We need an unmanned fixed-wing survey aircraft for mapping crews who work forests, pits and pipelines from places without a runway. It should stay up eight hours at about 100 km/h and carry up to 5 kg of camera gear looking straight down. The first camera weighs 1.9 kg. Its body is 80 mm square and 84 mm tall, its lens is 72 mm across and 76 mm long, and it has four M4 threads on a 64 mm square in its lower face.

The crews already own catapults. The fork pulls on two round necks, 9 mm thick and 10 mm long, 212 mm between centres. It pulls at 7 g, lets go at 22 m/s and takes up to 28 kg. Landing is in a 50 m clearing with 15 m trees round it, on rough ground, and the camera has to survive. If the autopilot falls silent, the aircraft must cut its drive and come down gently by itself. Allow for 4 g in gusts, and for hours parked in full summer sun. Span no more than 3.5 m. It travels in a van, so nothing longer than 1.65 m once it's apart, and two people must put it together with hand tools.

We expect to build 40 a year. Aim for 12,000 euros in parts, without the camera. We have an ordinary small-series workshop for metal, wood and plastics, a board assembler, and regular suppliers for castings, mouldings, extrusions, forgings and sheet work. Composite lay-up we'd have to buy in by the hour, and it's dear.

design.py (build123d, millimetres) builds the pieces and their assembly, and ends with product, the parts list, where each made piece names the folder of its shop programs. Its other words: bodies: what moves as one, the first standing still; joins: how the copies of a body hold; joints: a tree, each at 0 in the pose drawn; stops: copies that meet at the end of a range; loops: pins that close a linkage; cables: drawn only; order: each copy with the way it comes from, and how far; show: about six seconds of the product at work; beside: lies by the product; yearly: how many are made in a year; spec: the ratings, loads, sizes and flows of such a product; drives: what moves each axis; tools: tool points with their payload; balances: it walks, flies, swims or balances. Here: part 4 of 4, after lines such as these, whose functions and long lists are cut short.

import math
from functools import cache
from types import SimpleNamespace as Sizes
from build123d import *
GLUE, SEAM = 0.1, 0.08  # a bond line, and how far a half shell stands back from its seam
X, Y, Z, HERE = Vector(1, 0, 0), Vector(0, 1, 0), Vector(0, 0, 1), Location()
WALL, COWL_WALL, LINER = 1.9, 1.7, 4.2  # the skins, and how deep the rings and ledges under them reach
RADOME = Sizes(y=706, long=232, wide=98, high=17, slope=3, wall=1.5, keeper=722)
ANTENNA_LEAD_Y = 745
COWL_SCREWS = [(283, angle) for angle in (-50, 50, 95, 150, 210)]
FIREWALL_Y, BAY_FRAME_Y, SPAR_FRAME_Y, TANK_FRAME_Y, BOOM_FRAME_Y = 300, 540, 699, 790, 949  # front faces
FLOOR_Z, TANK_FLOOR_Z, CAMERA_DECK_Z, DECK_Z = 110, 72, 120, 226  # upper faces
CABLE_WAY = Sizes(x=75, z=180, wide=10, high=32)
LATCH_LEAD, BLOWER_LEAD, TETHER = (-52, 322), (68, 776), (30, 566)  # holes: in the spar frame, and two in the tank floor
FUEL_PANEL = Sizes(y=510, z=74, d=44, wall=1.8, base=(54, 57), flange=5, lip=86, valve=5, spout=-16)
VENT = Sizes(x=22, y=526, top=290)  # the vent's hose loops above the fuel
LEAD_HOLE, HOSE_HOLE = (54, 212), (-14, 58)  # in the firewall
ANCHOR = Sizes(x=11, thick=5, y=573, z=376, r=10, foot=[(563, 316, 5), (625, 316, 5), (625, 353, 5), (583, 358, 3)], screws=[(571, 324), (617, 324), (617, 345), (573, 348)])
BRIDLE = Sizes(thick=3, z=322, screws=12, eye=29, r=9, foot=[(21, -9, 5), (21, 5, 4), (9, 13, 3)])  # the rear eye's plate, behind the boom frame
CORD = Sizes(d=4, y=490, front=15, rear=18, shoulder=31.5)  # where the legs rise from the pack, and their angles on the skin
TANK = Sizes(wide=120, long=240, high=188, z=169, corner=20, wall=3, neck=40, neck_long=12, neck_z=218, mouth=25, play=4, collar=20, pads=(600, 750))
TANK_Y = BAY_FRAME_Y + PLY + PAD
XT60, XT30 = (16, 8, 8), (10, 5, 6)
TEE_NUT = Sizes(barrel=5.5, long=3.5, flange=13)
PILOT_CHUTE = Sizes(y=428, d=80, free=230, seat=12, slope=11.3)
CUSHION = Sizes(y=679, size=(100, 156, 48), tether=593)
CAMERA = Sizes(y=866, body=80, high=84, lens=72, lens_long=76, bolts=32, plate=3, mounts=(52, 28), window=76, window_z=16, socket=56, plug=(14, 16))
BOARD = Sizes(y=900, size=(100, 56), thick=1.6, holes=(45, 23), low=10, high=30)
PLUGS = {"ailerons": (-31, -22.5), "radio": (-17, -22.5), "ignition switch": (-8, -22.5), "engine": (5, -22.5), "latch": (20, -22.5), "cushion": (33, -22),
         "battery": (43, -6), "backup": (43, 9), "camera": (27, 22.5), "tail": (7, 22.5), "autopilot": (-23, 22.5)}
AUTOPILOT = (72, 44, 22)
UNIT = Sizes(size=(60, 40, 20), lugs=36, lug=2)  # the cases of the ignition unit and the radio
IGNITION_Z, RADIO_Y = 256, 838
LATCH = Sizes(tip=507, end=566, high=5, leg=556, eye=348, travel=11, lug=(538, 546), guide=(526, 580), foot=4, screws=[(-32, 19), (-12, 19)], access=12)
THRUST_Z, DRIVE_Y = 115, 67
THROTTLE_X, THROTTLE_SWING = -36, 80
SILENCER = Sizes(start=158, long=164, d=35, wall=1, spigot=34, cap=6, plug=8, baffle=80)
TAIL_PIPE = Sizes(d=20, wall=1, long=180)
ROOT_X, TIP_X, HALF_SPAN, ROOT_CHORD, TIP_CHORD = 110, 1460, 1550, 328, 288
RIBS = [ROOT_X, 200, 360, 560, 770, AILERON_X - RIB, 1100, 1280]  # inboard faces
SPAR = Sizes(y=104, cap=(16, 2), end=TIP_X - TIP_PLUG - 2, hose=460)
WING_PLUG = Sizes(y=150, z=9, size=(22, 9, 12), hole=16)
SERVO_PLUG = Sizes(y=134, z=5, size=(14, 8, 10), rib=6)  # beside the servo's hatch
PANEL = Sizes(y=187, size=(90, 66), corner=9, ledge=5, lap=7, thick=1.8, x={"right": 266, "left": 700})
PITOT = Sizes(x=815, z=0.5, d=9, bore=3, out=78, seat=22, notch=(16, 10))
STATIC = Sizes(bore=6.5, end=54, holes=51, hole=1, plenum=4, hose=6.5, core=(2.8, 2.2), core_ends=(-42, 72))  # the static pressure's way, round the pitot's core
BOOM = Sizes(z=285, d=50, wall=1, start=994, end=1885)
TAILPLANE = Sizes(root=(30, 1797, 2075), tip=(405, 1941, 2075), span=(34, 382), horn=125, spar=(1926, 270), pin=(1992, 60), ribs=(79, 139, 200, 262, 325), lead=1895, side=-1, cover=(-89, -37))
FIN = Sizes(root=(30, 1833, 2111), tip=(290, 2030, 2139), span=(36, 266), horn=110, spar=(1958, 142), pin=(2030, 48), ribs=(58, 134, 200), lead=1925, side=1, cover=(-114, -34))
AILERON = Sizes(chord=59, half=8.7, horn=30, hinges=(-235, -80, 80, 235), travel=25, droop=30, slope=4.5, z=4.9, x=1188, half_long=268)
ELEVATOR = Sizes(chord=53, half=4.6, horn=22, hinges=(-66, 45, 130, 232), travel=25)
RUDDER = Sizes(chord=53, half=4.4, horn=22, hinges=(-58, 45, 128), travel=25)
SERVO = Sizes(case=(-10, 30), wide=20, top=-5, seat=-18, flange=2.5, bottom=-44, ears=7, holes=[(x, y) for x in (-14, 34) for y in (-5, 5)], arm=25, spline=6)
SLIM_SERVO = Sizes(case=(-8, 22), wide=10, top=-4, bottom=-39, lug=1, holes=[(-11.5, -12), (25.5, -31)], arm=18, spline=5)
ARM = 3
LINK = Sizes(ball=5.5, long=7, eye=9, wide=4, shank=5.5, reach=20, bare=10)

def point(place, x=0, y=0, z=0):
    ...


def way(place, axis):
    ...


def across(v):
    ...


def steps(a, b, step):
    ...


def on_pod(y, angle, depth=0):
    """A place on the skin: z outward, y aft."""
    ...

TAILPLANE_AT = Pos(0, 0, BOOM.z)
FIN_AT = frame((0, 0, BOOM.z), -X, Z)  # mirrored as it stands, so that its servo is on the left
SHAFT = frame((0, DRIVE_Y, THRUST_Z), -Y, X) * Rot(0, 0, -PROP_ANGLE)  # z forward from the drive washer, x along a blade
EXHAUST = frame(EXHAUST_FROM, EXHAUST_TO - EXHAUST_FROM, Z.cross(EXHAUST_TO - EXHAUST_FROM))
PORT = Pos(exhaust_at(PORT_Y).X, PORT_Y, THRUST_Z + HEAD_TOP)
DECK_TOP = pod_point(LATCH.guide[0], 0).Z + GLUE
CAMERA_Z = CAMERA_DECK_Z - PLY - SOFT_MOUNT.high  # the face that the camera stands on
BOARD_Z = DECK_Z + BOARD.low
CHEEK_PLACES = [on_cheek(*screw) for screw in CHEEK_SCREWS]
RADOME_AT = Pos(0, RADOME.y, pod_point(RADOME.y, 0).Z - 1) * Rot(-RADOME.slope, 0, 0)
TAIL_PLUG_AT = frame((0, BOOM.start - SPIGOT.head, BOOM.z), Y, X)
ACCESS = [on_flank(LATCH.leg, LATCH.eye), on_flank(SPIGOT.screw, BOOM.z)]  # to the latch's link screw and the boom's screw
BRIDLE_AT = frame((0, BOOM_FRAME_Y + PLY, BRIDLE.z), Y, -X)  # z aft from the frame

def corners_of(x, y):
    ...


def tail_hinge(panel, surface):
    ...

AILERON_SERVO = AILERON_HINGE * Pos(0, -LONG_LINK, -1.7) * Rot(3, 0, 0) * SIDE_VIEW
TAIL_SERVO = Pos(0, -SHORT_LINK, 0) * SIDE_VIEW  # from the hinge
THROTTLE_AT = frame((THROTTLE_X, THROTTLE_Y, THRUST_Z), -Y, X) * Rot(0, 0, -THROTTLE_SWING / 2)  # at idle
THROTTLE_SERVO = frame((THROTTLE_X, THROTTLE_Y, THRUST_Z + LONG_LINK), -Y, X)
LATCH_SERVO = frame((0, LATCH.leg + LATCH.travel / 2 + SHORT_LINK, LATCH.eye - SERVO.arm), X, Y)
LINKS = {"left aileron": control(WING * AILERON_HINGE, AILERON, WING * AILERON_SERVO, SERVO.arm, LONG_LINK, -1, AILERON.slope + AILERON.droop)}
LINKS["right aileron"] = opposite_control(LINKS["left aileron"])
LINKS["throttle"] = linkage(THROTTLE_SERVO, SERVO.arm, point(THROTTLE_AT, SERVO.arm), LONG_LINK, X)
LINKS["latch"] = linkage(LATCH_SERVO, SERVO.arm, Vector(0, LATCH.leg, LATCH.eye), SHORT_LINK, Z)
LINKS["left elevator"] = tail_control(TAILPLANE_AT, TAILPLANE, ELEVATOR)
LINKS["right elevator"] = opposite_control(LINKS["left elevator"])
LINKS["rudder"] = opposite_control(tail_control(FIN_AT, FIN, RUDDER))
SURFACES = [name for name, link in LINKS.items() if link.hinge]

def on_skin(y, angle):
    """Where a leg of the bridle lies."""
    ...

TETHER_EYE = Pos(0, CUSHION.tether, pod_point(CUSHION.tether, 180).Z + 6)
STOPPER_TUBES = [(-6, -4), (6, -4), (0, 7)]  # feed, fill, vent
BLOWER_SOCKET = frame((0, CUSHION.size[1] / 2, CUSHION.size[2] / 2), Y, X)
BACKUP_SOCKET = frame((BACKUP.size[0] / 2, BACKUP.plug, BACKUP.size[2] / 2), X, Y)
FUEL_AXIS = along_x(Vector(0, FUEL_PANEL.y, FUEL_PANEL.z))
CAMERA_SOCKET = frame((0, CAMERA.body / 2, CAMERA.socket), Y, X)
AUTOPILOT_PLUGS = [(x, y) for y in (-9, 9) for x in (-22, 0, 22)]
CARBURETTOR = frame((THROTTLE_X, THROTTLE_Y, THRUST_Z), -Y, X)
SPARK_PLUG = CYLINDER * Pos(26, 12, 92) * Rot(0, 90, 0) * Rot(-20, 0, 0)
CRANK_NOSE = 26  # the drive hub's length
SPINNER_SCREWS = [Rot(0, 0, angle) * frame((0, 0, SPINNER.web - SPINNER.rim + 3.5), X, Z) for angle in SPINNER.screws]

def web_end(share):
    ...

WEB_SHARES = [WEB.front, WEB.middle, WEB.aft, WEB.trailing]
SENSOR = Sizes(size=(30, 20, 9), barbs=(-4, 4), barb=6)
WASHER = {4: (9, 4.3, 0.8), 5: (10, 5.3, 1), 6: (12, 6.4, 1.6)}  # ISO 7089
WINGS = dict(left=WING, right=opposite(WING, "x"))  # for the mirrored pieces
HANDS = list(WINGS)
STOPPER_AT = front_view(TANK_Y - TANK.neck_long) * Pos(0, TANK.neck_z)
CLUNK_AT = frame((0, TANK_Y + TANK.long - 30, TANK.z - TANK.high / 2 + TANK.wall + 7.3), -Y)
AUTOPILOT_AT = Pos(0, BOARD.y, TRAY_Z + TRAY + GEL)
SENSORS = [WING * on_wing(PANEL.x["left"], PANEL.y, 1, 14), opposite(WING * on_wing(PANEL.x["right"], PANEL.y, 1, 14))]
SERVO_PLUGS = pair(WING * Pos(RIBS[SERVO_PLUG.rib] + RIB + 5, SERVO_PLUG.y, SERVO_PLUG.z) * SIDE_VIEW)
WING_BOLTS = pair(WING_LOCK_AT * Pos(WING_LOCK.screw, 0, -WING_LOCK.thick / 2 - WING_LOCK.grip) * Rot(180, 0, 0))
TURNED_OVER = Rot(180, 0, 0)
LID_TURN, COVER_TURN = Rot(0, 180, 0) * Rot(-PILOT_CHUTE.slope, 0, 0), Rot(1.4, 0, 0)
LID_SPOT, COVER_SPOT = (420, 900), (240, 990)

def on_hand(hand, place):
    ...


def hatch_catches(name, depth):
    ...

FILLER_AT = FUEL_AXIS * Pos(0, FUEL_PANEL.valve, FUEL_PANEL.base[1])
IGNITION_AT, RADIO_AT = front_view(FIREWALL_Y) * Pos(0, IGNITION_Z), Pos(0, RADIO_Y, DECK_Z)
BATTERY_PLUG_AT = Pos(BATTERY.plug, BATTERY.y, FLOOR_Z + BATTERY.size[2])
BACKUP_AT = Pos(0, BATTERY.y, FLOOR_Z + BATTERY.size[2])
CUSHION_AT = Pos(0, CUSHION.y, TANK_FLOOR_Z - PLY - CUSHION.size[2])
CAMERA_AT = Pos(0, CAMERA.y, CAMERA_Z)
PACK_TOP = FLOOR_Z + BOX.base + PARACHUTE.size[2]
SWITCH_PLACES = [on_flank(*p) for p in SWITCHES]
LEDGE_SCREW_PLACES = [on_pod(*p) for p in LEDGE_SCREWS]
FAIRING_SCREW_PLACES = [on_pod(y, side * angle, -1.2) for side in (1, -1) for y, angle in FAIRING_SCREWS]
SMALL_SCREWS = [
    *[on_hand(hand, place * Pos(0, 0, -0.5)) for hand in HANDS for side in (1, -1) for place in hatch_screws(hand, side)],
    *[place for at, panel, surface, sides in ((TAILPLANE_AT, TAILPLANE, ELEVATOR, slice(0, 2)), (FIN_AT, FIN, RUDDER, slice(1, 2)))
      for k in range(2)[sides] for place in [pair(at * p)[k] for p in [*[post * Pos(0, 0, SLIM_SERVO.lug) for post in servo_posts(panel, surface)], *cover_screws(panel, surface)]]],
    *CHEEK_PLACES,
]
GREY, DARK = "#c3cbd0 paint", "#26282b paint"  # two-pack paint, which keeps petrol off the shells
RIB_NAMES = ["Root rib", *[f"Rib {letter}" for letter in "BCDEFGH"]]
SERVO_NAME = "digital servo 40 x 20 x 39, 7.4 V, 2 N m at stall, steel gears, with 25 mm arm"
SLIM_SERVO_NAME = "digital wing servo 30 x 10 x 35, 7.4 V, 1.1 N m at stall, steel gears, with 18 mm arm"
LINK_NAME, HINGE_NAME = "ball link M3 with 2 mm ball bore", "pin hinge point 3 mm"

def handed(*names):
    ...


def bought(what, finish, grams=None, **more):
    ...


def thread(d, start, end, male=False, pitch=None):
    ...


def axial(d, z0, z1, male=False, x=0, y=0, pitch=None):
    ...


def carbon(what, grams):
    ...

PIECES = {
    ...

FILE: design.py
    "Hose clip": bought("stainless worm-drive hose clip 20 to 32", "#6b5a3c steel", 10, material="stainless steel 304"),
    "Tank stopper": bought("expanding tank stopper 25 with three brass tubes, for petrol", "black rubber", 22, material="rubber NBR"),
    "Fuel pick-up": bought("weighted fuel pick-up with filter", "brass", 18, material="brass"),  # it hangs on its hose, and follows the fuel
    "Fuel filler": bought("self-closing fuel filler valve with hollow M6 stud and barb", "aluminium", 14, threads=[axial(6, 0, -15, True)]),
    "Grommet": bought("grommet for a 16 mm hole in a 6 mm panel", "black rubber", 2, material="rubber NBR"),
    "Tank collar": bought("endless nitrile foam band 20 x 4", "#303030 foam", 5, material="foam"),
    "Blanking plug": bought("rubber blanking plug for a 12 mm hole", "#b4bcc0 rubber", 1, material="rubber NBR"),
    "Tee nut": bought("tee nut M4 x 4 with prongs", "zinc steel", 1.2, threads=[axial(4, -1, TEE_NUT.long)]),
    "Parachute": bought("packed parachute 9 m2 with riser and two-leg bridle of 4 mm HMPE cord, 12 kN", "#4d4a2a fabric", 950),
    "Pilot chute": bought("spring-loaded pilot chute, cap 80, 0.3 N/mm, 230 long", "#4d4a2a fabric", 110, material="fabric"),  # the shut lid alone holds it down; it has no pin
    # as it fills, it pushes its door off the magnets, and spreads under the belly
    "Landing cushion": bought("packed landing cushion with blower 4 kPa, 7.4 V 1.5 A", "#4d4a2a fabric", 450),
    "Battery": bought("lithium-ion battery 2S6P 7.4 V 30 Ah with protection and thermistor", "#22408a plastic", 900),
    "Battery plug": bought("keyed plug XT60", "#e0b020 plastic", 4),
    "Backup battery": bought("lithium-ion battery 2S1P of 14500 cells, 7.4 V 1 Ah 10 A, with protection and thermistor", "#22408a plastic", 52),
    "Backup plug": bought("keyed plug XT30", "#e0b020 plastic", 2),
    "Camera plug": bought("keyed right-angle camera plug, push-pull", "chrome", 9),
    "Battery strap": bought("hook-and-loop strap 20 mm", "black fabric", 6, material="fabric"),
    "Camera": bought("medium-format survey camera with 50 mm lens, 7.4 V 12 W", "black plastic", 1900, threads=[axial(4, 0, 9, x=x, y=y) for x, y in corners_of(CAMERA.bolts, CAMERA.bolts)]),
    "Camera window": bought("optical window 76 x 2", "clear", 23, material="glass"),
    "Autopilot": bought("autopilot with inertial sensors, barometer and satellite receiver, 5 V 2 W", "black plastic", 95),
    "Harness plug": bought("keyed harness plug", "white plastic", 2),
    "Gel pad": bought("self-adhesive gel pad 12 x 12 x 5", "#3a78b8 rubber", 1),
    "Radio": bought("telemetry radio modem 7.4 V 3 W with aerial", "black anodised aluminium", 90),
    "GNSS antenna": bought("active GNSS patch antenna 36 x 36", "#d8d0b8 plastic", 35),
    "Magnetometer": bought("magnetometer module 5 V", "black plastic", 8),
    "Airspeed sensor": bought("differential pressure sensor module 5 V with two barbs", "black plastic", 8),
    "Wing plug": bought("keyed 8-pin wing plug", "#2c7a3c plastic", 5),
    "Wing socket": bought("keyed 8-pin wing socket", "#2c7a3c plastic", 5),
    "Tail plug": bought("keyed 8-pin plug with crimp contacts", "#2c7a3c plastic", 5),
    "Tail socket": bought("keyed 8-pin socket with crimp contacts", "#2c7a3c plastic", 5),
    "Servo plug": bought("keyed latching 3-pin plug", "black plastic", 1.5),
    "Servo socket": bought("keyed latching 3-pin socket", "black plastic", 1.5),
    "Pitot core": bought("stainless needle tube 2.8 x 2.2", "stainless steel", 2, material="stainless steel 304"),
    "Switch": bought("sealed two-pole locking toggle switch 28 V 20 A with M12 bush", "black plastic", 22, threads=[axial(12, 0, 9, True, pitch=0.75)]),
    "Switch nut": bought("panel nut M12 x 0.75", "chrome", 2, threads=[axial(12, 0, 2.5, pitch=0.75)]),
    "Short standoff": bought("hexagon standoff M3 x 10, male and female", "brass", 2, threads=[axial(3, 0, -10, True), axial(3, BOARD.low, BOARD.low - 7)]),
    "Long standoff": bought("hexagon standoff M3 x 30, male and female", "brass", 6, threads=[axial(3, 0, -7, True), axial(3, BOARD.high, BOARD.high - 7)]),
    "Boom": bought("carbon fibre tube 50 x 48, painted", GREY, 215, material="carbon fibre"),
    "Wing joiner": carbon("tube 25 x 21, ground", 162),
    "Pod sleeve": carbon("tube 27 x 25", 28),
    "Wing sleeve": carbon("tube 27 x 25", 33),
    "Spar cap": carbon("strip 16 x 2", 66),
    "Tailplane spar": carbon("tube 8 x 6", 18),
    "Fin spar": carbon("tube 8 x 6", 5),
    "Tailplane pin": carbon("rod 4", 2),
    "Fin pin": carbon("rod 4", 1),
    "Servo": bought(SERVO_NAME, "black plastic", 58),
    "Servo arm": bought(SERVO_NAME, "#a8262a anodised aluminium", 5, threads=[axial(2, -ARM / 2, ARM / 2, x=SERVO.arm)]),
    "Tail servo": bought(SLIM_SERVO_NAME, "black anodised aluminium", 26),
    "Tail servo arm": bought(SLIM_SERVO_NAME, "black anodised aluminium", 2, threads=[axial(2, -ARM / 2, ARM / 2, x=SLIM_SERVO.arm)]),
    "Link socket": bought(LINK_NAME, "black plastic", 0.6, threads=[thread(3, (LINK.reach, 0, 0), (8, 0, 0))]),
    "Link ball": bought(LINK_NAME, "brass", 1.2),
    "Hinge fork": bought(HINGE_NAME, "white plastic", 0.3),
    "Hinge eye": bought(HINGE_NAME, "white plastic", 0.2),
    # screws in tapped metal are set with threadlocker, which isn't listed
    **{name: {"bought": size} for name, size in {
        "Magnet": "MAGNET 8x3", "Cover screw": "TAPPING 2.9x9.5", "Servo screw": "TAPPING 2.9x9.5", "Small screw": "TAPPING 2.2x6.5", "Link screw": "ISO4762 M2x10",
        "Screw M3x8": "ISO4762 M3x8", "Screw M3x12": "ISO4762 M3x12", "Spinner screw": "ISO7045 M3x8", "Camera screw": "ISO4762 M4x10", "Flange screw": "ISO4762 M4x10",
        "Beam screw": "ISO4762 M4x16", "Engine screw": "ISO4762 M4x20", "Boom screw": "ISO4762 M5x8", "Bridle screw": "ISO7380 M5x16", "Wing bolt": "ISO4762 M5x12", "Wing dowel": "ISO2338 6x24",
        "Anchor screw": "ISO4762 M5x12", "Box screw": "ISO7380 M4x8", "Skin screw": "TAPPING 2.2x6.5", "Fairing screw": "TAPPING 2.2x9.5",
        "Long pushrod": "ROD M3x70", "Short pushrod": "ROD M3x50", "Lock nut": "ISO4032 M3", "Propeller nut": "ISO10511 M8",
        **{f"Nut M{d}": f"ISO10511 M{d}" for d in (3, 4, 5, 6)}, **{f"Washer M{d}": f"ISO7089 M{d}" for d in WASHER}}.items()},
}


def named(piece, *numbers):
    return [f"{piece}-{n}" for n in numbers or (1,)]


def run(piece, first, last):
    return named(piece, *range(first, last + 1))


def ones(*pieces):
    return [f"{piece}-1" for piece in pieces]


# ======================================================================== axes

# For each linkage: its servo, arm and pushrod, and the copies that it moves
CHAINS = {
    "left aileron": ("Servo-1", "Servo arm-1", "Long pushrod-1", ["Aileron-1", "Aileron horn-1"]),
    "right aileron": ("Servo-2", "Servo arm-2", "Long pushrod-2", ["Aileron-2", "Aileron horn-2"]),
    "throttle": ("Servo-3", "Servo arm-3", "Long pushrod-3", ["Throttle barrel-1"]),
    "latch": ("Servo-4", "Servo arm-4", "Short pushrod-1", ["Latch bolt-1"]),
    "left elevator": ("Tail servo-1", "Tail servo arm-1", "Short pushrod-2", ["Elevator-1", "Tail horn-1"]),
    "right elevator": ("Tail servo-2", "Tail servo arm-2", "Short pushrod-3", ["Elevator-2", "Tail horn-2"]),
    "rudder": ("Tail servo-3", "Tail servo arm-3", "Short pushrod-4", ["Rudder-1", "Tail horn-3"]),
}
END_NUMBERS = {name: (2 * k + 1, 2 * k + 2) for k, name in enumerate(LINKS)}
HINGE_NUMBERS = {name: [sum(len(LINKS[other].forks) for other in SURFACES[:k]) + n + 1 for n in range(len(LINKS[name].forks))] for k, name in enumerate(SURFACES)}

BODIES = {"airframe": ["Pod half right-1"], "propeller": [*ones("Crankshaft", "Spinner backplate", "Propeller", "Propeller washer", "Propeller nut", "Spinner"), *run("Spinner screw", 1, 4)]}
JOINTS = [{"name": "propeller", "type": "hinge", "on": "airframe", "moves": "propeller", "at": SHAFT.position, "axis": -Y}]
LOOPS = []
for name, (_, arm, rod, moved) in CHAINS.items():
    link, (near, far) = LINKS[name], END_NUMBERS[name]
    axis = way(link.servo, Z)
    BODIES[name] = [*moved, f"Link ball-{far}", f"Link screw-{far}", *[f"Hinge eye-{n}" for n in HINGE_NUMBERS.get(name, [])]]
    BODIES[f"{name} arm"] = [arm, f"Link ball-{near}", f"Link screw-{near}"]
    BODIES[f"{name} rod"] = [rod, *named("Link socket", near, far), *named("Lock nut", near, far)]
    if name == "latch":
        motion = {"type": "slide", "at": [0, LATCH.leg, DECK_TOP + LATCH.high / 2], "axis": Y, "range": [0, LATCH.travel]}
    elif name == "throttle":
        motion = {"type": "hinge", "at": THROTTLE_AT.position, "axis": -Y, "range": [0, THROTTLE_SWING]}
    else:  # positive lifts the trailing edge, or swings the rudder's to the right
        travel = [0, AILERON.droop + AILERON.travel] if "aileron" in name else [-RUDDER.travel, RUDDER.travel] if name == "rudder" else [-ELEVATOR.travel, ELEVATOR.travel]
        motion = {"type": "hinge", "at": link.hinge.position, "axis": way(link.hinge, X) * (-1 if name == "rudder" else 1), "range": travel}
    JOINTS += [
        {"name": name, "on": "airframe", "moves": name, **motion},
        {"name": f"{name} servo", "type": "hinge", "on": "airframe", "moves": f"{name} arm", "at": link.servo.position, "axis": axis},
        {"name": f"{name} link", "type": "hinge", "on": f"{name} arm", "moves": f"{name} rod", "at": link.ends[0].position, "axis": axis},
    ]
    LOOPS.append({"between": [f"{name} rod", name], "at": link.ends[1].position, "axis": axis})

# A servo gives half its stall torque for good, and turns 400 degrees a second; arm and horn set the ratio
DRIVES = [
    {"joint": "propeller", "by": ["Engine-1", "Crankshaft-1"], "rated": 3.4, "peak": 3.8, "speed": 39000},
    {"joint": "throttle", "by": CHAINS["throttle"][:2], "rated": 1, "peak": 2, "speed": 400},
    {"joint": "latch", "by": CHAINS["latch"][:2], "rated": 40, "peak": 80, "speed": 170},
    *[{"joint": f"{hand} aileron", "by": CHAINS[f"{hand} aileron"][:2], "rated": 1.2, "peak": 2.4, "speed": 330} for hand in HANDS],
    *[{"joint": name, "by": CHAINS[name][:2], "rated": 0.65, "peak": 1.3, "speed": 325} for name in SURFACES[2:]],
]

# ======================================================================== joins


def joined(how, piece, *others):
    return [[piece, other, how] for other in others]


FRAMES = ones("Firewall", "Bay frame", "Spar frame", "Tank frame", "Boom frame")
LEDGES = ones("Parachute ledge", "Avionics ledge", "Cushion ledge", "Camera ledge")
JOINS = [
    *[join for hand in HANDS for join in joined("glue", f"Pod half {hand}-1", *FRAMES, *LEDGES, *ones("Nose ring", "Boom collar", "Latch guide", "Tank floor", "Pod sleeve", f"Root fairing {hand}", f"Fairing backer {hand}"))],
    *joined("glue", "Pod half left-1", "Keel-1", "Fuel panel-1"),
    *joined("press", "Pod half left-1", *run("Blanking plug", 1, 2)),
    *joined("glue", "Keel-1", *ones("Bay frame", "Spar frame", "Bridle anchor")),
    *joined("glue", "Tank floor-1", *ones("Bay frame", "Spar frame", "Tank frame", "Landing cushion"), *run("Tank pad", 3, 4)),  # the back of the cushion's bag is bonded on
    *joined("press", "Tank collar-1", "Tank-1"),  # it is stretched on
    *joined("glue", "Radome-1", *ones(*handed("Pod half"))),  # bedded on a sealant that is cut to change the antenna
    *joined("glue", "Pod half right-1", "Pod half left-1"),
    *joined("glue", "Firewall-1", "Nose ring-1", "Bay floor-1"),
    *joined("glue", "Bay frame-1", "Bay floor-1", "Tank pad-1"),
    *joined("glue", "Spar frame-1", *run("Nut M3", 5, 6)),  # so the latch servo comes out from the front
    *joined("glue", "Tank frame-1", "Camera deck-1", "Tank pad-2", *run("Deck bearer", 1, 2)),
    *joined("glue", "Boom frame-1", "Camera deck-1", "Boom collar-1", *run("Deck bearer", 1, 2)),
    *[join for bearer in run("Deck bearer", 1, 2) for join in joined("glue", bearer, "Avionics deck-1", "Launch bar-1")],
    *joined("glue", "Pod sleeve-1", *ones(*handed("Root fairing"))),
    *joined("glue", "Cushion ledge-1", *run("Magnet", 1, 4)),
    *joined("glue", "Cushion door-1", *run("Magnet", 5, 8)),
    *joined("glue", "Avionics ledge-1", *run("Magnet", 9, 10)),
    *joined("glue", "Avionics cover-1", *run("Magnet", 11, 12)),
    *[[f"Magnet-{n}", f"Magnet-{n + 4}", "magnet"] for n in range(1, 5)],
    *joined("glue", "Camera cover-1", "Camera window-1"),
    *joined("glue", "Radome-1", "GNSS antenna-1"),
    *joined("press", "Landing cushion-1", "Harness plug-7"),
    *joined("press", "Bay floor-1", *run("Tee nut", 1, 4)),
    *joined("glue", "Pilot chute-1", "Parachute lid-1"),  # its cap is bonded to the seat
    *joined("rests", "Parachute-1", "Parachute box-1"),  # the pilot chute holds it down once the lid is shut
    *joined("tie", "Battery strap-1", "Battery-1", "Backup battery-1", "Bay floor-1"),
    *joined("press", "Battery plug-1", "Battery-1"),  # its sprung contacts hold it
    *joined("press", "Backup plug-1", "Backup battery-1"),
    *joined("press", "Camera plug-1", "Camera-1"),
    *joined("press", "Firewall-1", *run("Grommet", 1, 2)),
    *joined("press", "Tank stopper-1", "Tank-1"),  # its own screw expands it
    *joined("press", "Spark plug cap-1", "Engine-1"),
    *joined("glue", "Autopilot tray-1", *run("Gel pad", 1, 4)),
    *joined("glue", "Autopilot-1", *run("Gel pad", 1, 4)),
    *joined("press", "Autopilot-1", *run("Harness plug", 1, 6)),  # each latches in its socket
    *joined("braze", "Header-1", "Exhaust flange-1"),
    *joined("braze", "Silencer-1", *ones("Inlet cap", "Baffle", "Outlet cap")),
    *joined("weld", "Silencer-1", "Exhaust hanger-1"),
    *joined("braze", "Outlet cap-1", "Tail pipe-1"),
    *joined("tie", "Header guard-1", "Header-1"),
    *joined("tie", "Header wrap-1", "Header-1"),
    *joined("glue", "Cheek liner-1", "Cowl-1"),
    *joined("glue", "Trough liner-1", "Pod half right-1"),
    *joined("press", "Exhaust sleeve-1", "Header-1", "Inlet cap-1"),
    *joined("clamp", "Exhaust sleeve-1", *run("Hose clip", 1, 2)),
    *joined("glue", "Boom-1", "Boom spigot-1", "Tail cone-1"),
    *joined("glue", "Plug plate-1", "Boom spigot-1", "Tail plug-1"),
    *joined("glue", "Socket plate-1", "Boom collar-1", "Tail socket-1"),
    *[join for piece in ones("Tail cone", *handed("Tailplane")) for join in joined("glue", piece, "Tailplane spar-1", "Tailplane pin-1")],
    *[join for piece in ones("Tail cone", "Fin") for join in joined("glue", piece, "Fin spar-1", "Fin pin-1")],
    *joined("glue", "Tail cone-1", *ones("Fin", *handed("Tailplane"))),
    *joined("glue", "Pitot socket-1", *ones("Pitot tube", "Upper skin right", "Lower skin right")),
    *joined("glue", "Pitot core-1", "Pitot tube-1", "Pitot socket-1"),
    *joined("glue", "Panel ledge left-1", "Magnetometer-1"),
    *joined("glue", "Panel ledge right-1", "Airspeed sensor-1"),
]
WEBS = {hand: [f"Front web-{k}", f"Middle web {hand}-1", f"Aft web {hand}-1", f"Trailing web-{k}"] for k, hand in enumerate(HANDS, 1)}
for k, hand in enumerate(HANDS, 1):
    ribs = [f"{name}-{k}" for name in RIB_NAMES]
    for skin, cap, ledge_name in (("Lower", k, "Servo"), ("Upper", k + 2, "Panel")):
        JOINS += joined("glue", f"{skin} skin {hand}-1", *ribs, *WEBS[hand], f"Spar cap-{cap}", f"Rear spar-{k}", f"Wing tip {hand}-1", f"{ledge_name} ledge {hand}-1")
    JOINS += [
        *joined("glue", f"Upper skin {hand}-1", f"Lower skin {hand}-1"),
        *joined("glue", f"Spar web-{k}", *ribs, *named("Spar cap", k, k + 2)),
        *joined("glue", f"Rear spar-{k}", *ribs[5:]),
        *joined("glue", f"Wing sleeve-{k}", *ribs[:3], f"Sleeve plug-{k}"),
        *[join for bay in ("Inner", "Outer") for join in joined("glue", f"{bay} doubler-{k}", f"Spar web-{k}", f"Wing sleeve-{k}", *named("Spar cap", k, k + 2))],
        *joined("glue", ribs[0], f"Wing plug-{k}", f"Wing dowel-{k}", f"Wing lock-{k}"),
        *[join for name, share in zip(WEBS[hand], WEB_SHARES) for join in joined("glue", name, *[rib_name for rib_name, x in zip(ribs, RIBS) if x < web_end(share) + 1])],
        *joined("glue", ribs[SERVO_PLUG.rib], f"Servo socket-{k}"),
        *joined("press", f"Servo plug-{k}", f"Servo socket-{k}"),
        *joined("glue", f"Root fairing {hand}-1", f"Wing socket-{k}"),
    ]
for name, fixed in zip(SURFACES, ["Rear spar-1", "Rear spar-2", *ones(*handed("Tailplane"), "Fin")]):
    surface, its_horn = CHAINS[name][3]
    JOINS += joined("glue", surface, its_horn, *named("Hinge eye", *HINGE_NUMBERS[name])) + joined("glue", fixed, *named("Hinge fork", *HINGE_NUMBERS[name]))

# ======================================================================== cables and hoses


def lead(d, finish, *corners):
    """A cable on the airframe, straight between its corners and round at each."""
    spots = [Vector(*c) for c in corners]
    legs = [b - a for a, b in zip(spots, spots[1:])]
    through = [(spots[0], legs[0])]
    for k, (a, b) in enumerate(zip(legs, legs[1:])):
        cut = min(5 * d * math.tan(math.radians(a.get_angle(b)) / 2) + 1, a.length * (0.49 if k else 0.95), b.length * (0.49 if k < len(legs) - 2 else 0.95))
        through += [(spots[k + 1] - a.normalized() * cut, a), (spots[k + 1] + b.normalized() * cut, b)]
    return {"d": d, "finish": finish, "through": [["airframe", p, v.normalized()] for p, v in [*through, (spots[-1], legs[-1])]]}


def to_board(plug, dx=0, dy=0):
    """Under the autopilot's tray, and down on to that plug of the power board."""
    x, y = PLUGS[plug]
    return [(x + dx, BOARD.y + y + dy, LEAD_Z), (x + dx, BOARD.y + y + dy, BOARD_Z + 9)]


def to_autopilot(k, high=16):
    top = point(AUTOPILOT_AT, *AUTOPILOT_PLUGS[k], AUTOPILOT[2] + 8)
    return [top + Z * high, top]


def to_front_row(plug, dz, y, dx=0):
    """From the inner lane of the frames' cable ways, up at y and over the radio."""
    return [(INNER_LANE, y, CABLE_WAY.z + dz), (INNER_LANE, y, LEAD_Z), (PLUGS[plug][0] + dx, y, LEAD_Z), *to_board(plug, dx)]


def to_left_edge(plug, dz, dy=0):
    """Along the outer lane, and up beside that plug."""
    y, z = BOARD.y + PLUGS[plug][1] + dy, CABLE_WAY.z + dz
    return [(OUTER_LANE, 460, z), (OUTER_LANE, 856, z), (69, y, z), (69, y, LEAD_Z), *to_board(plug, 0, dy)]


def in_wing(hand, *corners):
    return [on_hand(hand, Pos(*c)).position for c in corners]


def from_wing(hand, dy):
    """From the socket in the root fairing into the pod."""
    return in_wing(hand, (ROOT_X - WING_PLUG.size[2], WING_PLUG.y + dy, WING_PLUG.z), (46 + 2 * dy, WING_PLUG.y + dy, WING_PLUG.z))


def from_tail(name, at, panel, surface, dx):
    """From a tail servo over its spar, through the panel's root and down the boom to the tail's plug; its contacts are crimped on there."""
    start = point(tail_hinge(panel, surface) * TAIL_SERVO, SLIM_SERVO.case[0], 0, SLIM_SERVO.bottom + 8)
    spots = [point(at, *p) for p in (start, (start.X, panel.spar[0], 7.4), (start.X, panel.lead, 0), (6, panel.lead, 0))]
    spots = spots if name == "left elevator" else [across(p) for p in spots]
    return [*spots, (dx, BOOM.end - 30, BOOM.z - 8), (dx, BOOM.start + 60, BOOM.z), point(TAIL_PLUG_AT, dx, 0, WING_PLUG.size[2])]


def switch_terminal(k, along, pole, out=16):
    return [point(SWITCH_PLACES[k], along, pole, -WALL - 19.2 - z) for z in (0, out)]


def stopper_tube(k, *zs):
    return [point(STOPPER_AT, *STOPPER_TUBES[k], z) for z in zs]


def from_pack(angle):
    """A leg of the bridle rises from the pack, and leaves aft through the lid's notch."""
    lies = on_skin(BAY_FRAME_Y - 15, angle).position
    return [(lies.X, CORD.y, PACK_TOP - 2), (lies.X, CORD.y, lies.Z), lies]


def rear_leg():
    """Past the radome and over the avionics cover."""
    spots = [(560, 24), *[(y, CORD.shoulder) for y in steps(610, 810, 100)], (850, 27), (885, 17), (915, 6)]
    return [*from_pack(CORD.rear), *[on_skin(*spot).position for spot in spots], REAR_EYE - Y * 14, REAR_EYE + Y * BRIDLE.thick / 2]


def pressure_hose(k):
    """From the pitot's core (0) or its static plenum (1), along the spar and through it, to the sensor's barb."""
    x, y, across_x, aft = PITOT.x + k * STATIC.hose, 70 + 6 * k, SPAR.hose + 2.2 * (2 * k - 1), PANEL.y + SENSOR.barbs[k]
    barb = [point(SENSORS[1], SENSOR.size[0] / 2 + dx, -SENSOR.barbs[k], SENSOR.size[2] / 2 - 0.5) for dx in (42, SENSOR.barb)]
    start = PITOT.seat + STATIC.plenum if k else -STATIC.core_ends[0]
    return [*in_wing("right", (x, start, PITOT.z), (x, y, PITOT.z), (across_x, y, 8), (across_x, aft, 9), (RIBS[2] - 5, aft, 10)), *barb]


LEAD_Z = BOARD_Z + 25
INNER_LANE, OUTER_LANE = CABLE_WAY.x - 2.6, CABLE_WAY.x + 2.4
FRONT_EYE, REAR_EYE = Vector(ANCHOR.x + ANCHOR.thick / 2, ANCHOR.y, ANCHOR.z), point(BRIDLE_AT, 0, BRIDLE.eye, BRIDLE.thick / 2)
WIRE, PALE, RED, FUEL, LINE = "black rubber", "#d8d6cc plastic", "#a82420 plastic", "#d8c030 rubber", "#c3cbd0 fabric"
PLUG_END = ROOT_X + WING_PLUG.size[2]
# Supply: the 7.4 V 30 Ah battery, through its XT60 plug and the master switch (20 A) to the power board's XT30 plug; it peaks at 19 A.
#   With the camera on for two thirds of the time it averages 3.1 A, so 8 hours take 25 Ah. Its two wires are 2.5 mm2; every other lead has two to eight cores, drawn as one
#   Each lead ends in a latching plug that fits no other socket of the board.
#   Servo rails, 7.4 V, a fuse for each servo: ailerons and throttle 4 A (2.5 A at stall), elevators and rudder 2.5 A (1.5 A); each servo has its own driver and potentiometer.
#   Camera rail, 7.4 V, fuse 3 A: the camera (1.6 A), whose trigger lead comes from the autopilot.
#   Avionics rail, 7.4 V, fuse 2 A: a 5 V low-drop regulator, good down to 5.4 V, for the autopilot (0.4 A), which feeds the GNSS antenna, the magnetometer and the airspeed sensor.
#   Radio rail, 7.4 V, fuse 1 A: the radio (0.4 A).
#   Ignition rail, 7.4 V, fuse 2 A: the outside ignition switch and a normally open relay in series, then the ignition unit (0.6 A), its Hall sensor and the spark plug.
#   Recovery rail, 7 V, through a diode and a 7 A fuse from the battery and from the 1 Ah backup battery, which has the master switch's second pole:
#     the latch's servo (2.5 A), the cushion's blower (1.5 A, fuse 3 A, switched by a MOSFET), and a watchdog that works both if the autopilot falls silent in flight.
#   Stop: either the switch or the relay, which drops when the autopilot's signal is lost, cuts the engine; the master switch cuts every drive.
CABLES = [
    lead(4, RED, *[point(BATTERY_PLUG_AT, 4, 0, z) for z in (XT60[2], 74)], switch_terminal(0, -6, 4)[0]),
    lead(4, RED, *switch_terminal(0, 6, 4), (52, 358, 214), (OUTER_LANE, 385, 210), *to_left_edge("battery", 10, -2.5)),
    lead(4, WIRE, *[point(BATTERY_PLUG_AT, -4, 0, XT60[2] + up) for up in (0, 15)], (50, 376, 204), (OUTER_LANE, 390, 202), *to_left_edge("battery", 3, 2.5)),
    lead(3, RED, *[point(BACKUP_AT * BACKUP_SOCKET, z=z) for z in (XT30[2], 24)], (40, 334, 256), switch_terminal(0, -6, -4)[0]),
    lead(3, RED, *switch_terminal(0, 6, -4, 11), (54, 342, 168), (OUTER_LANE, 400, 168), *to_left_edge("backup", -4)),
    lead(2.5, WIRE, *switch_terminal(1, 6, 0, 14), (52, 600, 274), (INNER_LANE, 630, 274), (INNER_LANE, 650, CABLE_WAY.z + 12), *to_front_row("ignition switch", 12, 822)),
    lead(2.5, RED, (UNIT.size[0] / 2, 290, IGNITION_Z - 12), (48, 290, IGNITION_Z - 12), (LEAD_HOLE[0], 288, LEAD_HOLE[1] + 2), (LEAD_HOLE[0], 320, LEAD_HOLE[1] + 2), (INNER_LANE, 345, CABLE_WAY.z + 6), *to_front_row("engine", 6, 830, -3)),
    lead(2.5, WIRE, point(THROTTLE_SERVO, SERVO.case[1], 0, -38), (LEAD_HOLE[0], 286, LEAD_HOLE[1] - 2), (LEAD_HOLE[0], 318, LEAD_HOLE[1] - 2), (INNER_LANE, 343, CABLE_WAY.z), *to_front_row("engine", 0, 838, 3)),
    lead(2.5, WIRE, *[point(CUSHION_AT * BLOWER_SOCKET, z=z) for z in (8, 19)], (*BLOWER_LEAD, TANK_FLOOR_Z - 14), (*BLOWER_LEAD, 140), (INNER_LANE, BLOWER_LEAD[1], CABLE_WAY.z - 10), *to_front_row("cushion", -10, 850)),
    lead(2.5, WIRE, point(LATCH_SERVO, SERVO.case[0], 0, -38), (-38, 604, 323), (LATCH_LEAD[0] - 4, 604, LATCH_LEAD[1]), (LATCH_LEAD[0], 700, LATCH_LEAD[1]), (LATCH_LEAD[0], 780, 318), (PLUGS["latch"][0], 856, 294), (PLUGS["latch"][0], 858, LEAD_Z), *to_board("latch")),
    lead(5, WIRE, (-UNIT.size[0] / 2, 290, IGNITION_Z - 10), (-50, 289, 240), (-54, 287, 200), (-62, 284, 140), (-62, 258, 94), point(SPARK_PLUG, 0, 0, 30) + X * 7.5),
    lead(2, WIRE, (0, DRIVE_Y + CRANK_NOSE + 13, THRUST_Z + 21), (0, 125, THRUST_Z + 26), (0, 215, 200), (12, 262, 244), (12, FIREWALL_Y - UNIT.size[2], 246)),
    *[lead(2.5, WIRE, *in_wing(hand, *[point(AILERON_SERVO, -7, 0, SERVO.bottom - z) for z in (0, 7)]), *[point(plug, z=SERVO_PLUG.size[2] + z) for z in (7, 0)]) for hand, plug in zip(HANDS, SERVO_PLUGS)],
    *[lead(2.5, WIRE, point(plug, z=-SERVO_PLUG.size[2] - GLUE), *in_wing(hand, (1000, SERVO_PLUG.y, 4), (170, SERVO_PLUG.y, 4), (PLUG_END + 18, WING_PLUG.y - 4, WING_PLUG.z), (PLUG_END, WING_PLUG.y - 4, WING_PLUG.z))) for hand, plug in zip(HANDS, SERVO_PLUGS)],
    *[lead(2.5, WIRE, *from_wing(hand, -3), (x, 775, 276), (x, 850, LEAD_Z), *to_board("ailerons", x - PLUGS["ailerons"][0])) for hand, x in zip(HANDS, (-27, -35))],
    *[lead(2, PALE, *[point(sensor, -SENSOR.size[0] / 2 - dx, 0, 3) for dx in (0, 34)], *in_wing(hand, (PANEL.x[hand] - 72, PANEL.y - 1, 10), (186, PANEL.y - 1, 10), (PLUG_END + 26, WING_PLUG.y + 4, WING_PLUG.z), (PLUG_END, WING_PLUG.y + 4, WING_PLUG.z))) for hand, sensor in zip(HANDS, SENSORS)],
    *[lead(2, PALE, *from_wing(hand, 3), (side * 46, 800, 296), (side * 34, 862, 318), *to_autopilot(k, 18)) for hand, side, k in zip(HANDS, (1, -1), (2, 0))],
    *[lead(4, "clear", *pressure_hose(k)) for k in (0, 1)],
    lead(2.5, WIRE, *from_tail("left elevator", TAILPLANE_AT, TAILPLANE, ELEVATOR, 6)),
    lead(2.5, WIRE, *from_tail("right elevator", TAILPLANE_AT, TAILPLANE, ELEVATOR, -6)),
    lead(2.5, WIRE, *from_tail("rudder", FIN_AT, FIN, RUDDER, 0)),
    *[lead(2.5, WIRE, point(TAIL_PLUG_AT, dx, 0, -WING_PLUG.size[2] - GLUE), (dx, 940, BOOM.z), (PLUGS["tail"][0] + dx, 940, LEAD_Z), *to_board("tail", dx)) for dx in (-6, 0, 6)],
    lead(4, PALE, *to_board("autopilot")[::-1], (-43, 939, LEAD_Z), (-43, 939, 322), *to_autopilot(3, 17)),
    lead(2, PALE, point(RADOME_AT, 0, 18, RADOME.high - 10), (0, ANTENNA_LEAD_Y - 1, 365), (0, ANTENNA_LEAD_Y + 2, 326), (0, 860, 326), *to_autopilot(4, 23)),
    lead(2, PALE, point(RADIO_AT, -12, 8, UNIT.size[2]), (-12, RADIO_Y + 8, 285), (-8, 866, 318), *to_autopilot(1, 14)),
    lead(2, WIRE, *[(PLUGS["radio"][0], RADIO_Y + 12, z) for z in (DECK_Z + UNIT.size[2], LEAD_Z)], *to_board("radio")),
    lead(2.5, WIRE, *[point(CAMERA_AT * CAMERA_SOCKET, 1.5, -up, 10) for up in (7, 22)], (PLUGS["camera"][0], 939, 205), (PLUGS["camera"][0], 939, LEAD_Z), *to_board("camera")),
    lead(2, PALE, *[point(CAMERA_AT * CAMERA_SOCKET, -1.5, -up, 10) for up in (7, 28)], (20, 934, 210), (20, 934, 322), *to_autopilot(5, 17)),
    # fuel: pick-up, feed to the carburettor, filler, the vent's riser and its loop
    lead(5, FUEL, point(CLUNK_AT, z=26), point(CLUNK_AT, z=70), *stopper_tube(0, -60, -20)),
    lead(5, FUEL, *stopper_tube(0, 9, 25), (STOPPER_TUBES[0][0], FUEL_PANEL.y, 84), (HOSE_HOLE[0], 335, HOSE_HOLE[1]), (HOSE_HOLE[0], 250, HOSE_HOLE[1]), (-14, 226, 82), point(CARBURETTOR * Pos(0, 0, 26) * Rot(90, 0, 0) * Rot(0, 35, 0), z=20)),
    lead(5, FUEL, *stopper_tube(1, 9, 25), (STOPPER_TUBES[1][0], FUEL_PANEL.y, FILLER_AT.position.Z), point(FILLER_AT, z=-23)),
    lead(4, "brass", *stopper_tube(2, -20, -40), (0, TANK_Y + 44, TANK.z + TANK.high / 2 - TANK.wall - 3)),
    lead(4, FUEL, *stopper_tube(2, 9, 24), (0, 511, VENT.top), *[(VENT.x, VENT.y, z) for z in (VENT.top, FUEL_PANEL.z + FUEL_PANEL.spout)], *[point(FUEL_AXIS, 0, FUEL_PANEL.spout, x) for x in (42, FUEL_PANEL.lip + 4)]),
    # the bridle's legs; the loops that are spliced round its eyes are left out
    lead(CORD.d, LINE, *from_pack(CORD.front), FRONT_EYE + X * 17, FRONT_EYE - X * ANCHOR.thick / 2),
    lead(CORD.d, LINE, *rear_leg()),
    # the pilot chute's line, which pulls the canopy out and keeps the lid; the cushion door's tether
    lead(3, "#4d4a2a fabric", (42, 412, PACK_TOP - 2), (42, 412, 340), *[on_pod(412, angle, -3).position for angle in (40, 46, 55, 65)], (92, 440, 2), (LID_SPOT[0] - 95, LID_SPOT[1] - 30, 2), (LID_SPOT[0] - 80, LID_SPOT[1], 225), (LID_SPOT[0] - PILOT_CHUTE.d / 2, LID_SPOT[1], 225)),
    lead(1.5, LINE, point(TETHER_EYE, -1.5), point(TETHER_EYE, 12), (12, CUSHION.tether, 50), (-30, 555, 40), (*TETHER, 36), (*TETHER, TANK_FLOOR_Z)),
]

# ======================================================================== order of assembly


def put(copies, side=None, travel=60):
    """side: the way that they come from; a list of moves is a path."""
    step = {"put": [copies] if isinstance(copies, str) else list(copies)}
    return step if side is None else step | ({"path": side} if isinstance(side, list) else {"from": side.normalized(), "travel": travel})


def each(piece, first, places, travel=20):
    """Screws, nuts and washers, each along its own axis."""
    return [put(f"{piece}-{n}", way(place, Z), travel) for n, place in enumerate(places, first)]


def group(name, steps_aside, side, travel=60):
    return [{"group": name, "steps": steps_aside}, put(f"@{name}", side, travel)]


def fit_pushrod(name, path=None):
    link, (near, far) = LINKS[name], END_NUMBERS[name]
    sockets = [put([f"Link socket-{n}", f"Link ball-{n}"], -way(end, X), 20) for n, end in zip((near, far), link.ends)]
    nuts = [put(f"Lock nut-{n}", -way(end, X), 20) for n, end in zip((near, far), link.ends)]
    axis = way(link.servo, Z)
    return [*group(f"{name} pushrod", [put(CHAINS[name][2]), *nuts, *sockets], path or axis, 9), put(named("Link screw", near, far), axis, 18 if path else 11)]


def fit_surface(name):
    link, (surface, its_horn) = LINKS[name], CHAINS[name][3]
    hinges = [put([f"Hinge fork-{n}", f"Hinge eye-{n}"], -way(link.surface, Y), 25) for n in HINGE_NUMBERS[name]]
    return group(name, [put(surface), put(its_horn, way(link.horn, Y), 25), *hinges], way(link.hinge, Y), 90)

def build_wing(hand):
    k, wing = HANDS.index(hand) + 1, WINGS[hand]
    out, up, name = X * (3 - 2 * k), way(wing, Z), f"{hand} aileron"
    span, servo, screws = way(on_hand(hand, HERE), X), LINKS[name].servo, 6 * k - 5
    steps_aside = [
        put(f"Lower skin {hand}-1"),
        *[put(copy, up) for copy in (f"Spar cap-{k}", f"Servo ledge {hand}-1", f"Spar web-{k}", f"Rear spar-{k}", *WEBS[hand])],
        *group(f"{hand} root", [put(f"Root rib-{k}"), put(f"Wing plug-{k}", span, 20), put(f"Wing dowel-{k}", -out, 20), put(f"Wing lock-{k}", out, 35)], up),
        put([f"{rib_name}-{k}" for rib_name in RIB_NAMES[1:]], up),
        put(f"Servo socket-{k}", [span * 20, up * 60]),
        put([f"Inner doubler-{k}", f"Outer doubler-{k}"], up),
        put(f"Spar cap-{k + 2}", up),
        *group(f"{hand} sleeve", [put(f"Wing sleeve-{k}"), put(f"Sleeve plug-{k}", out, 10)], -out, 280),
        *([put("Pitot socket-1", up)] if hand == "right" else []),
        *group(f"{hand} upper skin", [put(f"Upper skin {hand}-1"), put(f"Panel ledge {hand}-1", -up)], up),
        put(f"Wing tip {hand}-1", span, 30),
        *(group("pitot", [put("Pitot tube-1"), put("Pitot core-1", way(wing, Y), 100)], -way(wing, Y), 60) if hand == "right" else []),
        put("Magnetometer-1" if hand == "left" else "Airspeed sensor-1", up, 30),
        put(f"Wing panel {hand}-1", up, 30),
        *each("Small screw", screws, SMALL_SCREWS[screws - 1:screws + 1]),
        *fit_surface(name),
        put(f"Servo plug-{k}", [span * 40, -up * 40]),
        *group(f"{name} servo", [put(f"Servo hatch {hand}-1"), put(CHAINS[name][:2], way(servo, Y) * (3 - 2 * k), 40), put(run("Servo screw", 4 * k - 3, 4 * k), way(servo, Z), 11)], -up, 40),
        *each("Small screw", screws + 2, SMALL_SCREWS[screws + 1:screws + 5]),
        *fit_pushrod(name),
    ]
    return [*group(f"{hand} wing", steps_aside, out, 300), put(f"Wing bolt-{k}", way(WING_BOLTS[k - 1], Z), 30)]


def fit_tail_control(name, up, cover_name, path=None):
    first = 13 + 4 * SURFACES[2:].index(name)
    return [*fit_surface(name), put(CHAINS[name][:2], up, 30), put(named("Small screw", first, first + 1), up, 20), *fit_pushrod(name, path), put(cover_name, up, 30), *each("Small screw", first + 2, SMALL_SCREWS[first + 1:first + 3])]


LATCH_UNIT = [  # built and linked on the bench, before the pod is shut
    put("Latch bracket-1"),
    put(CHAINS["latch"][:2], X, 60),
    put(run("Servo screw", 9, 12), X, 20),
    put("Latch bolt-1", -X, 20),
    *fit_pushrod("latch"),
]
CHASSIS = [
    put("Tank floor-1"),
    put(run("Tank pad", 3, 4), Z, 10),
    *group("tank", [put("Tank-1"), put("Fuel pick-up-1", [Z * (TANK.neck_z - CLUNK_AT.position.Z), -Y * 260]), put("Tank stopper-1", -Y, 30), put("Tank collar-1", Y, 110)], Z, 20),
    *group("spar frame", [put("Spar frame-1"), put(run("Nut M3", 5, 6), Y, 20), *group("latch", LATCH_UNIT, -Y, 20), put(run("Screw M3x12", 5, 6), -Y, 20)], Z, 220),
    *group("keel", [put("Keel-1"), put("Bridle anchor-1", -X, 10), put(run("Washer M5", 3, 6), X, 20), put(run("Anchor screw", 1, 4), X, 20)], [-Y * 6, X * 80]),
    *group("bay frame", [put("Bay frame-1"), put("Tank pad-1", Y, 10)], -Y, 60),
    *group("bay floor", [put("Bay floor-1"), put(run("Tee nut", 1, 4), -Z, 10)], -Y, 20),
    *group("firewall", [put("Firewall-1"), put([*run("Engine isolator", 1, 4), *run("Grommet", 1, 2), "Ignition unit-1"], -Y, 20), put(run("Washer M6", 1, 4), Y, 20), put(run("Nut M6", 1, 4), Y, 20),
                        put(run("Screw M3x12", 1, 2), -Y, 20), put(run("Nut M3", 1, 2), Y, 20), put("Nose ring-1", -Y, 50)], -Y, 30),
    *group("tank frame", [put("Tank frame-1"), put("Tank pad-2", -Y, 10)], Y, 20),
    *group("camera deck", [put("Camera deck-1"), put(run("Soft mount", 2, 5), -Z, 20), put(run("Washer M4", 2, 5), Z, 20), put(run("Nut M4", 2, 5), Z, 20)], Y, 20),
    put(run("Deck bearer", 1, 2), Y, 20),
    *group("avionics deck", [put("Avionics deck-1"), put(run("Short standoff", 1, 4), Z, 20), put(run("Nut M3", 7, 10), -Z, 20),
                             put("Radio-1", Z, 20), put(run("Screw M3x12", 3, 4), -Z, 20), put(run("Nut M3", 3, 4), Z, 20)], Z, 150),
    *group("boom frame", [put("Boom frame-1"), put("Bridle plate-1", Y, 20), put(run("Washer M5", 1, 2), -Y, 20), put(run("Bridle screw", 1, 2), -Y, 20), put(run("Nut M5", 1, 2), Y, 20)], Y, 20),
    *group("boom collar", [put("Boom collar-1"), put("Socket plate-1", -Y, 30), put("Tail socket-1", -Y, 30)], Y, 30),
]
ENGINE_UNIT = [
    put("Mount plate-1"),
    put(run("Engine beam", 1, 2), -Y, 20),
    put(run("Beam screw", 1, 4), Y, 20),
    put(CHAINS["throttle"][:2], -Y, 40),
    put(run("Screw M3x8", 5, 8), -Y, 25),
]
SILENCER_UNIT = [
    put("Silencer-1"),
    put("Baffle-1", -way(EXHAUST, Z), 100),
    put("Inlet cap-1", -way(EXHAUST, Z), 20),
    put("Outlet cap-1", way(EXHAUST, Z), 20),
    put("Tail pipe-1", way(EXHAUST, Z), 30),
]
TAIL = [
    put("Boom-1"),
    put("Boom spigot-1", -Y, 50),
    put("Tail cone-1", Y, 110),
    put(ones("Tailplane spar", "Tailplane pin"), X, 320),
    put(ones("Fin spar", "Fin pin"), Z),
    put("Tailplane left-1", X, 260),
    put("Tailplane right-1", -X, 260),
    put("Fin-1", Z, 140),
    *[step for hand in HANDS for step in fit_tail_control(f"{hand} elevator", -Z, f"Servo cover {hand}-1", [Y * 45, Z * 20])],  # the pushrod goes into its blister from behind
    *fit_tail_control("rudder", X, "Fin servo cover-1"),
    *group("tail plug", [put("Plug plate-1"), put("Tail plug-1", Y, 20)], -Y, 20),
]
ORDER = [
    put("Pod half right-1"),
    put("Soft mount-1", -X, 20),
    put("Washer M4-1", X, 100),
    put("Nut M4-1", X, 100),
    put("Fairing backer right-1", X, 100),
    put(ones("Parachute ledge", "Camera ledge"), X, 200),
    *group("cushion ledge", [put("Cushion ledge-1"), *each("Magnet", 1, hatch_catches("cushion", 0))], X, 200),
    *group("avionics ledge", [put("Avionics ledge-1"), *each("Magnet", 9, hatch_catches("avionics", 0))], X, 200),
    *group("chassis", CHASSIS, X, 200),
    *group("left half", [put("Pod half left-1"), put("Fairing backer left-1", -X, 100), *each("Switch", 1, [place * TURNED_OVER for place in SWITCH_PLACES], 30), *each("Switch nut", 1, SWITCH_PLACES, 30),
                         *group("fuel panel", [put("Fuel panel-1"), put("Fuel filler-1", X, 60), put("Washer M6-5", -X, 30), put("Nut M6-5", -X, 30)], -X, 40)], X, 120),
    *[step for k, hand in enumerate(HANDS, 1) for step in group(f"{hand} fairing", [put(f"Root fairing {hand}-1"), put(f"Wing socket-{k}", way(on_hand(hand, HERE), X), 20)], X * (3 - 2 * k))],
    *each("Skin screw", 1, LEDGE_SCREW_PLACES),
    *each("Fairing screw", 1, FAIRING_SCREW_PLACES),
    put("Trough liner-1", -X, 40),
    put("Latch guide-1", Z, 30),
    put(ones("Pod sleeve", "Launch bar"), X, 240),
    put("Power board-1", Z, 130),
    put(run("Long standoff", 1, 4), Z, 130),
    *group("radome", [put("Radome-1"), put("GNSS antenna-1", -Z, 30)], Z, 30),
    *group("engine mount", ENGINE_UNIT, -Y),
    put(run("Nut M6", 6, 9), -Y, 14),
    put(ones("Engine", "Crankshaft", "Throttle barrel"), -X, 150),
    put(run("Engine screw", 1, 4), -X, 130),
    put("Spark plug cap-1", way(SPARK_PLUG, Z), 19),
    *fit_pushrod("throttle"),
    *group("silencer", [{"group": "brazed silencer", "steps": SILENCER_UNIT}, put("@brazed silencer"), put("Exhaust hanger-1", way(EXHAUST, Z), 190),
                        put("Exhaust sleeve-1", -way(EXHAUST, Z), 30), put(run("Hose clip", 1, 2), -way(EXHAUST, Z), 60)], -X, 40),
    put("Nut M4-10", -X, 20),
    put("Exhaust gasket-1", -X, 60),
    *group("header", [put("Header-1"), put("Exhaust flange-1", -Z, 10), *[{"put": [wrap], "in_place": "wound"} for wrap in ones("Header wrap", "Header guard")]], [way(EXHAUST, Z) * -30, -X * 60]),
    put(run("Flange screw", 1, 2), Z, 14),
    *group("cowl", [put("Cowl-1"), put("Cheek liner-1", [Vector(20, 10, -10), Y * 140])], -Y, 240),
    *each("Cover screw", 1, [on_pod(*p) for p in COWL_SCREWS]),
    *each("Small screw", len(SMALL_SCREWS) - 1, CHEEK_PLACES),
    *group("camera", [put("Camera-1"), put("Camera plate-1", -Z, 90), put(run("Camera screw", 1, 4), -Z, 90), put("Camera plug-1", Y, 10)], -Z, 210),
    put(run("Nut M4", 6, 9), -Z, 120),
    *group("camera cover", [put("Camera cover-1"), put("Camera window-1", Z, 70)], -Z, 80),
    *each("Cover screw", 6, hatch_catches("camera", 0)),
    put("Battery-1", [Z * 10, Y * 100, Z * 260]),
    put("Backup battery-1", [Z * 10, Y * 100, Z * 200]),
    {"put": ["Battery strap-1"], "in_place": "wound"},
    put("Battery plug-1", Z, 200),
    put("Backup plug-1", [X * 8, Z * 30, Y * 60, Z * 160]),
    put("Landing cushion-1", -Z, 80),
    put("Harness plug-7", [Y * 5, -Z * 60]),
    *group("cushion door", [put("Cushion door-1"), *each("Magnet", 5, [p * TURNED_OVER for p in hatch_catches("cushion", 0)], 10)], -Z, 50),
    # every lead is on the power board before the tray covers it
    *group("tray", [put("Autopilot tray-1"), put(run("Gel pad", 1, 4), Z, 10)], Z, 100),
    put(run("Screw M3x8", 1, 4), Z, 100),
    *group("autopilot", [put("Autopilot-1"), put(run("Harness plug", 1, 6), Z, 10)], Z, 100),
    put("Parachute box-1", Z, 270),
    put(run("Box screw", 1, 4), Z, 270),
    put("Parachute-1", Z, 270),
    *group("tail", TAIL, Y, 130),
    put("Boom screw-1", X, 50),
    *each("Blanking plug", 1, ACCESS),
    put("Wing joiner-1", X, 500),
    *build_wing("left"),
    *build_wing("right"),
    *[put(copy, -Y, 45) for copy in ones("Spinner backplate", "Propeller", "Propeller washer", "Propeller nut", "Spinner")],
    *each("Spinner screw", 1, [SHAFT * p for p in SPINNER_SCREWS]),
    *group("parachute lid", [put("Parachute lid-1"), put("Pilot chute-1", Z, 30)], Y, 200),
    *group("avionics cover", [put("Avionics cover-1"), *each("Magnet", 11, [COVER_TURN * p * TURNED_OVER for p in hatch_catches("avionics", 0)], 10)], Z),
]

NEUTRAL = AILERON.droop
product = {
    "name": "Fixed-wing survey aircraft",
    "yearly": 40,
    "pieces": PIECES,
    "bodies": BODIES,
    "joins": JOINS,
    "joints": JOINTS,
    "loops": LOOPS,
    "stops": [{"joint": "latch", "at": at, "between": ["Latch bolt-1", "Latch guide-1"]} for at in (0, LATCH.travel)],
    "drives": DRIVES,
    "tools": [{"on": "Camera plate-1", "at": [0, CAMERA.y, CAMERA_Z], "payload_kg": 5}],  # the rated load, of which the camera is 1.9 kg
    "balances": True,
    "beside": ["Parachute lid-1", "Pilot chute-1", "Avionics cover-1", *run("Magnet", 11, 12)],
    "cables": CABLES,
    "order": ORDER,
    "show": [
        {"move": {"left aileron": NEUTRAL, "right aileron": NEUTRAL, "throttle": 20, "propeller": 360}, "seconds": 0.8},
        {"move": {"throttle": THROTTLE_SWING, "left elevator": 22, "right elevator": 22, "propeller": 1260}, "seconds": 1, "steady": True},
        {"move": {"left aileron": NEUTRAL + 22, "right aileron": NEUTRAL - 22, "rudder": -22, "left elevator": 0, "right elevator": 0, "propeller": 2340}, "seconds": 1, "steady": True},
        {"move": {"left aileron": NEUTRAL - 22, "right aileron": NEUTRAL + 22, "rudder": 22, "propeller": 3420}, "seconds": 1, "steady": True},
        {"move": {"left aileron": NEUTRAL, "right aileron": NEUTRAL, "rudder": 0, "left elevator": -20, "right elevator": -20, "throttle": 0, "propeller": 4140}, "seconds": 1, "steady": True},
        {"move": {"left elevator": 0, "right elevator": 0, "propeller": 4320}, "seconds": 0.7},
        {"move": {"latch": LATCH.travel}, "seconds": 0.5},
    ],
    "spec": {"grams": 17400, "size": [2 * HALF_SPAN, FIN.tip[2], None], "volts": 7.4, "run_hours": 8, "loads": [
        # with full tank and the rated payload it weighs 25 kg
        {"on": "Launch bar-1", "newtons": 1720, "way": -Y},  # the catapult, 7 g
        {"on": "Bridle anchor-1", "newtons": 1960, "way": (Y + Z).normalized(), "at": FRONT_EYE},  # the parachute opens behind, 8 g, all on the front leg
        {"on": "Bridle plate-1", "newtons": 820, "way": (Z * 3 - Y).normalized(), "at": REAR_EYE},  # the rear leg's share, once the aircraft has swung level
    ], "flows": [
        # only the stopper's tube: the rest of the way from pick-up to carburettor is hose
        {"of": "petrol", "bar": 0.05, "in": point(STOPPER_AT, *STOPPER_TUBES[0], -18), "out": point(STOPPER_AT, *STOPPER_TUBES[0], 7), "bore": 2.5},
        {"of": "exhaust gas", "bar": 0.1, "in": point(PORT, z=3), "out": point(EXHAUST, z=SILENCER.start + SILENCER.long + TAIL_PIPE.long - 12), "bore": 5}]},
}
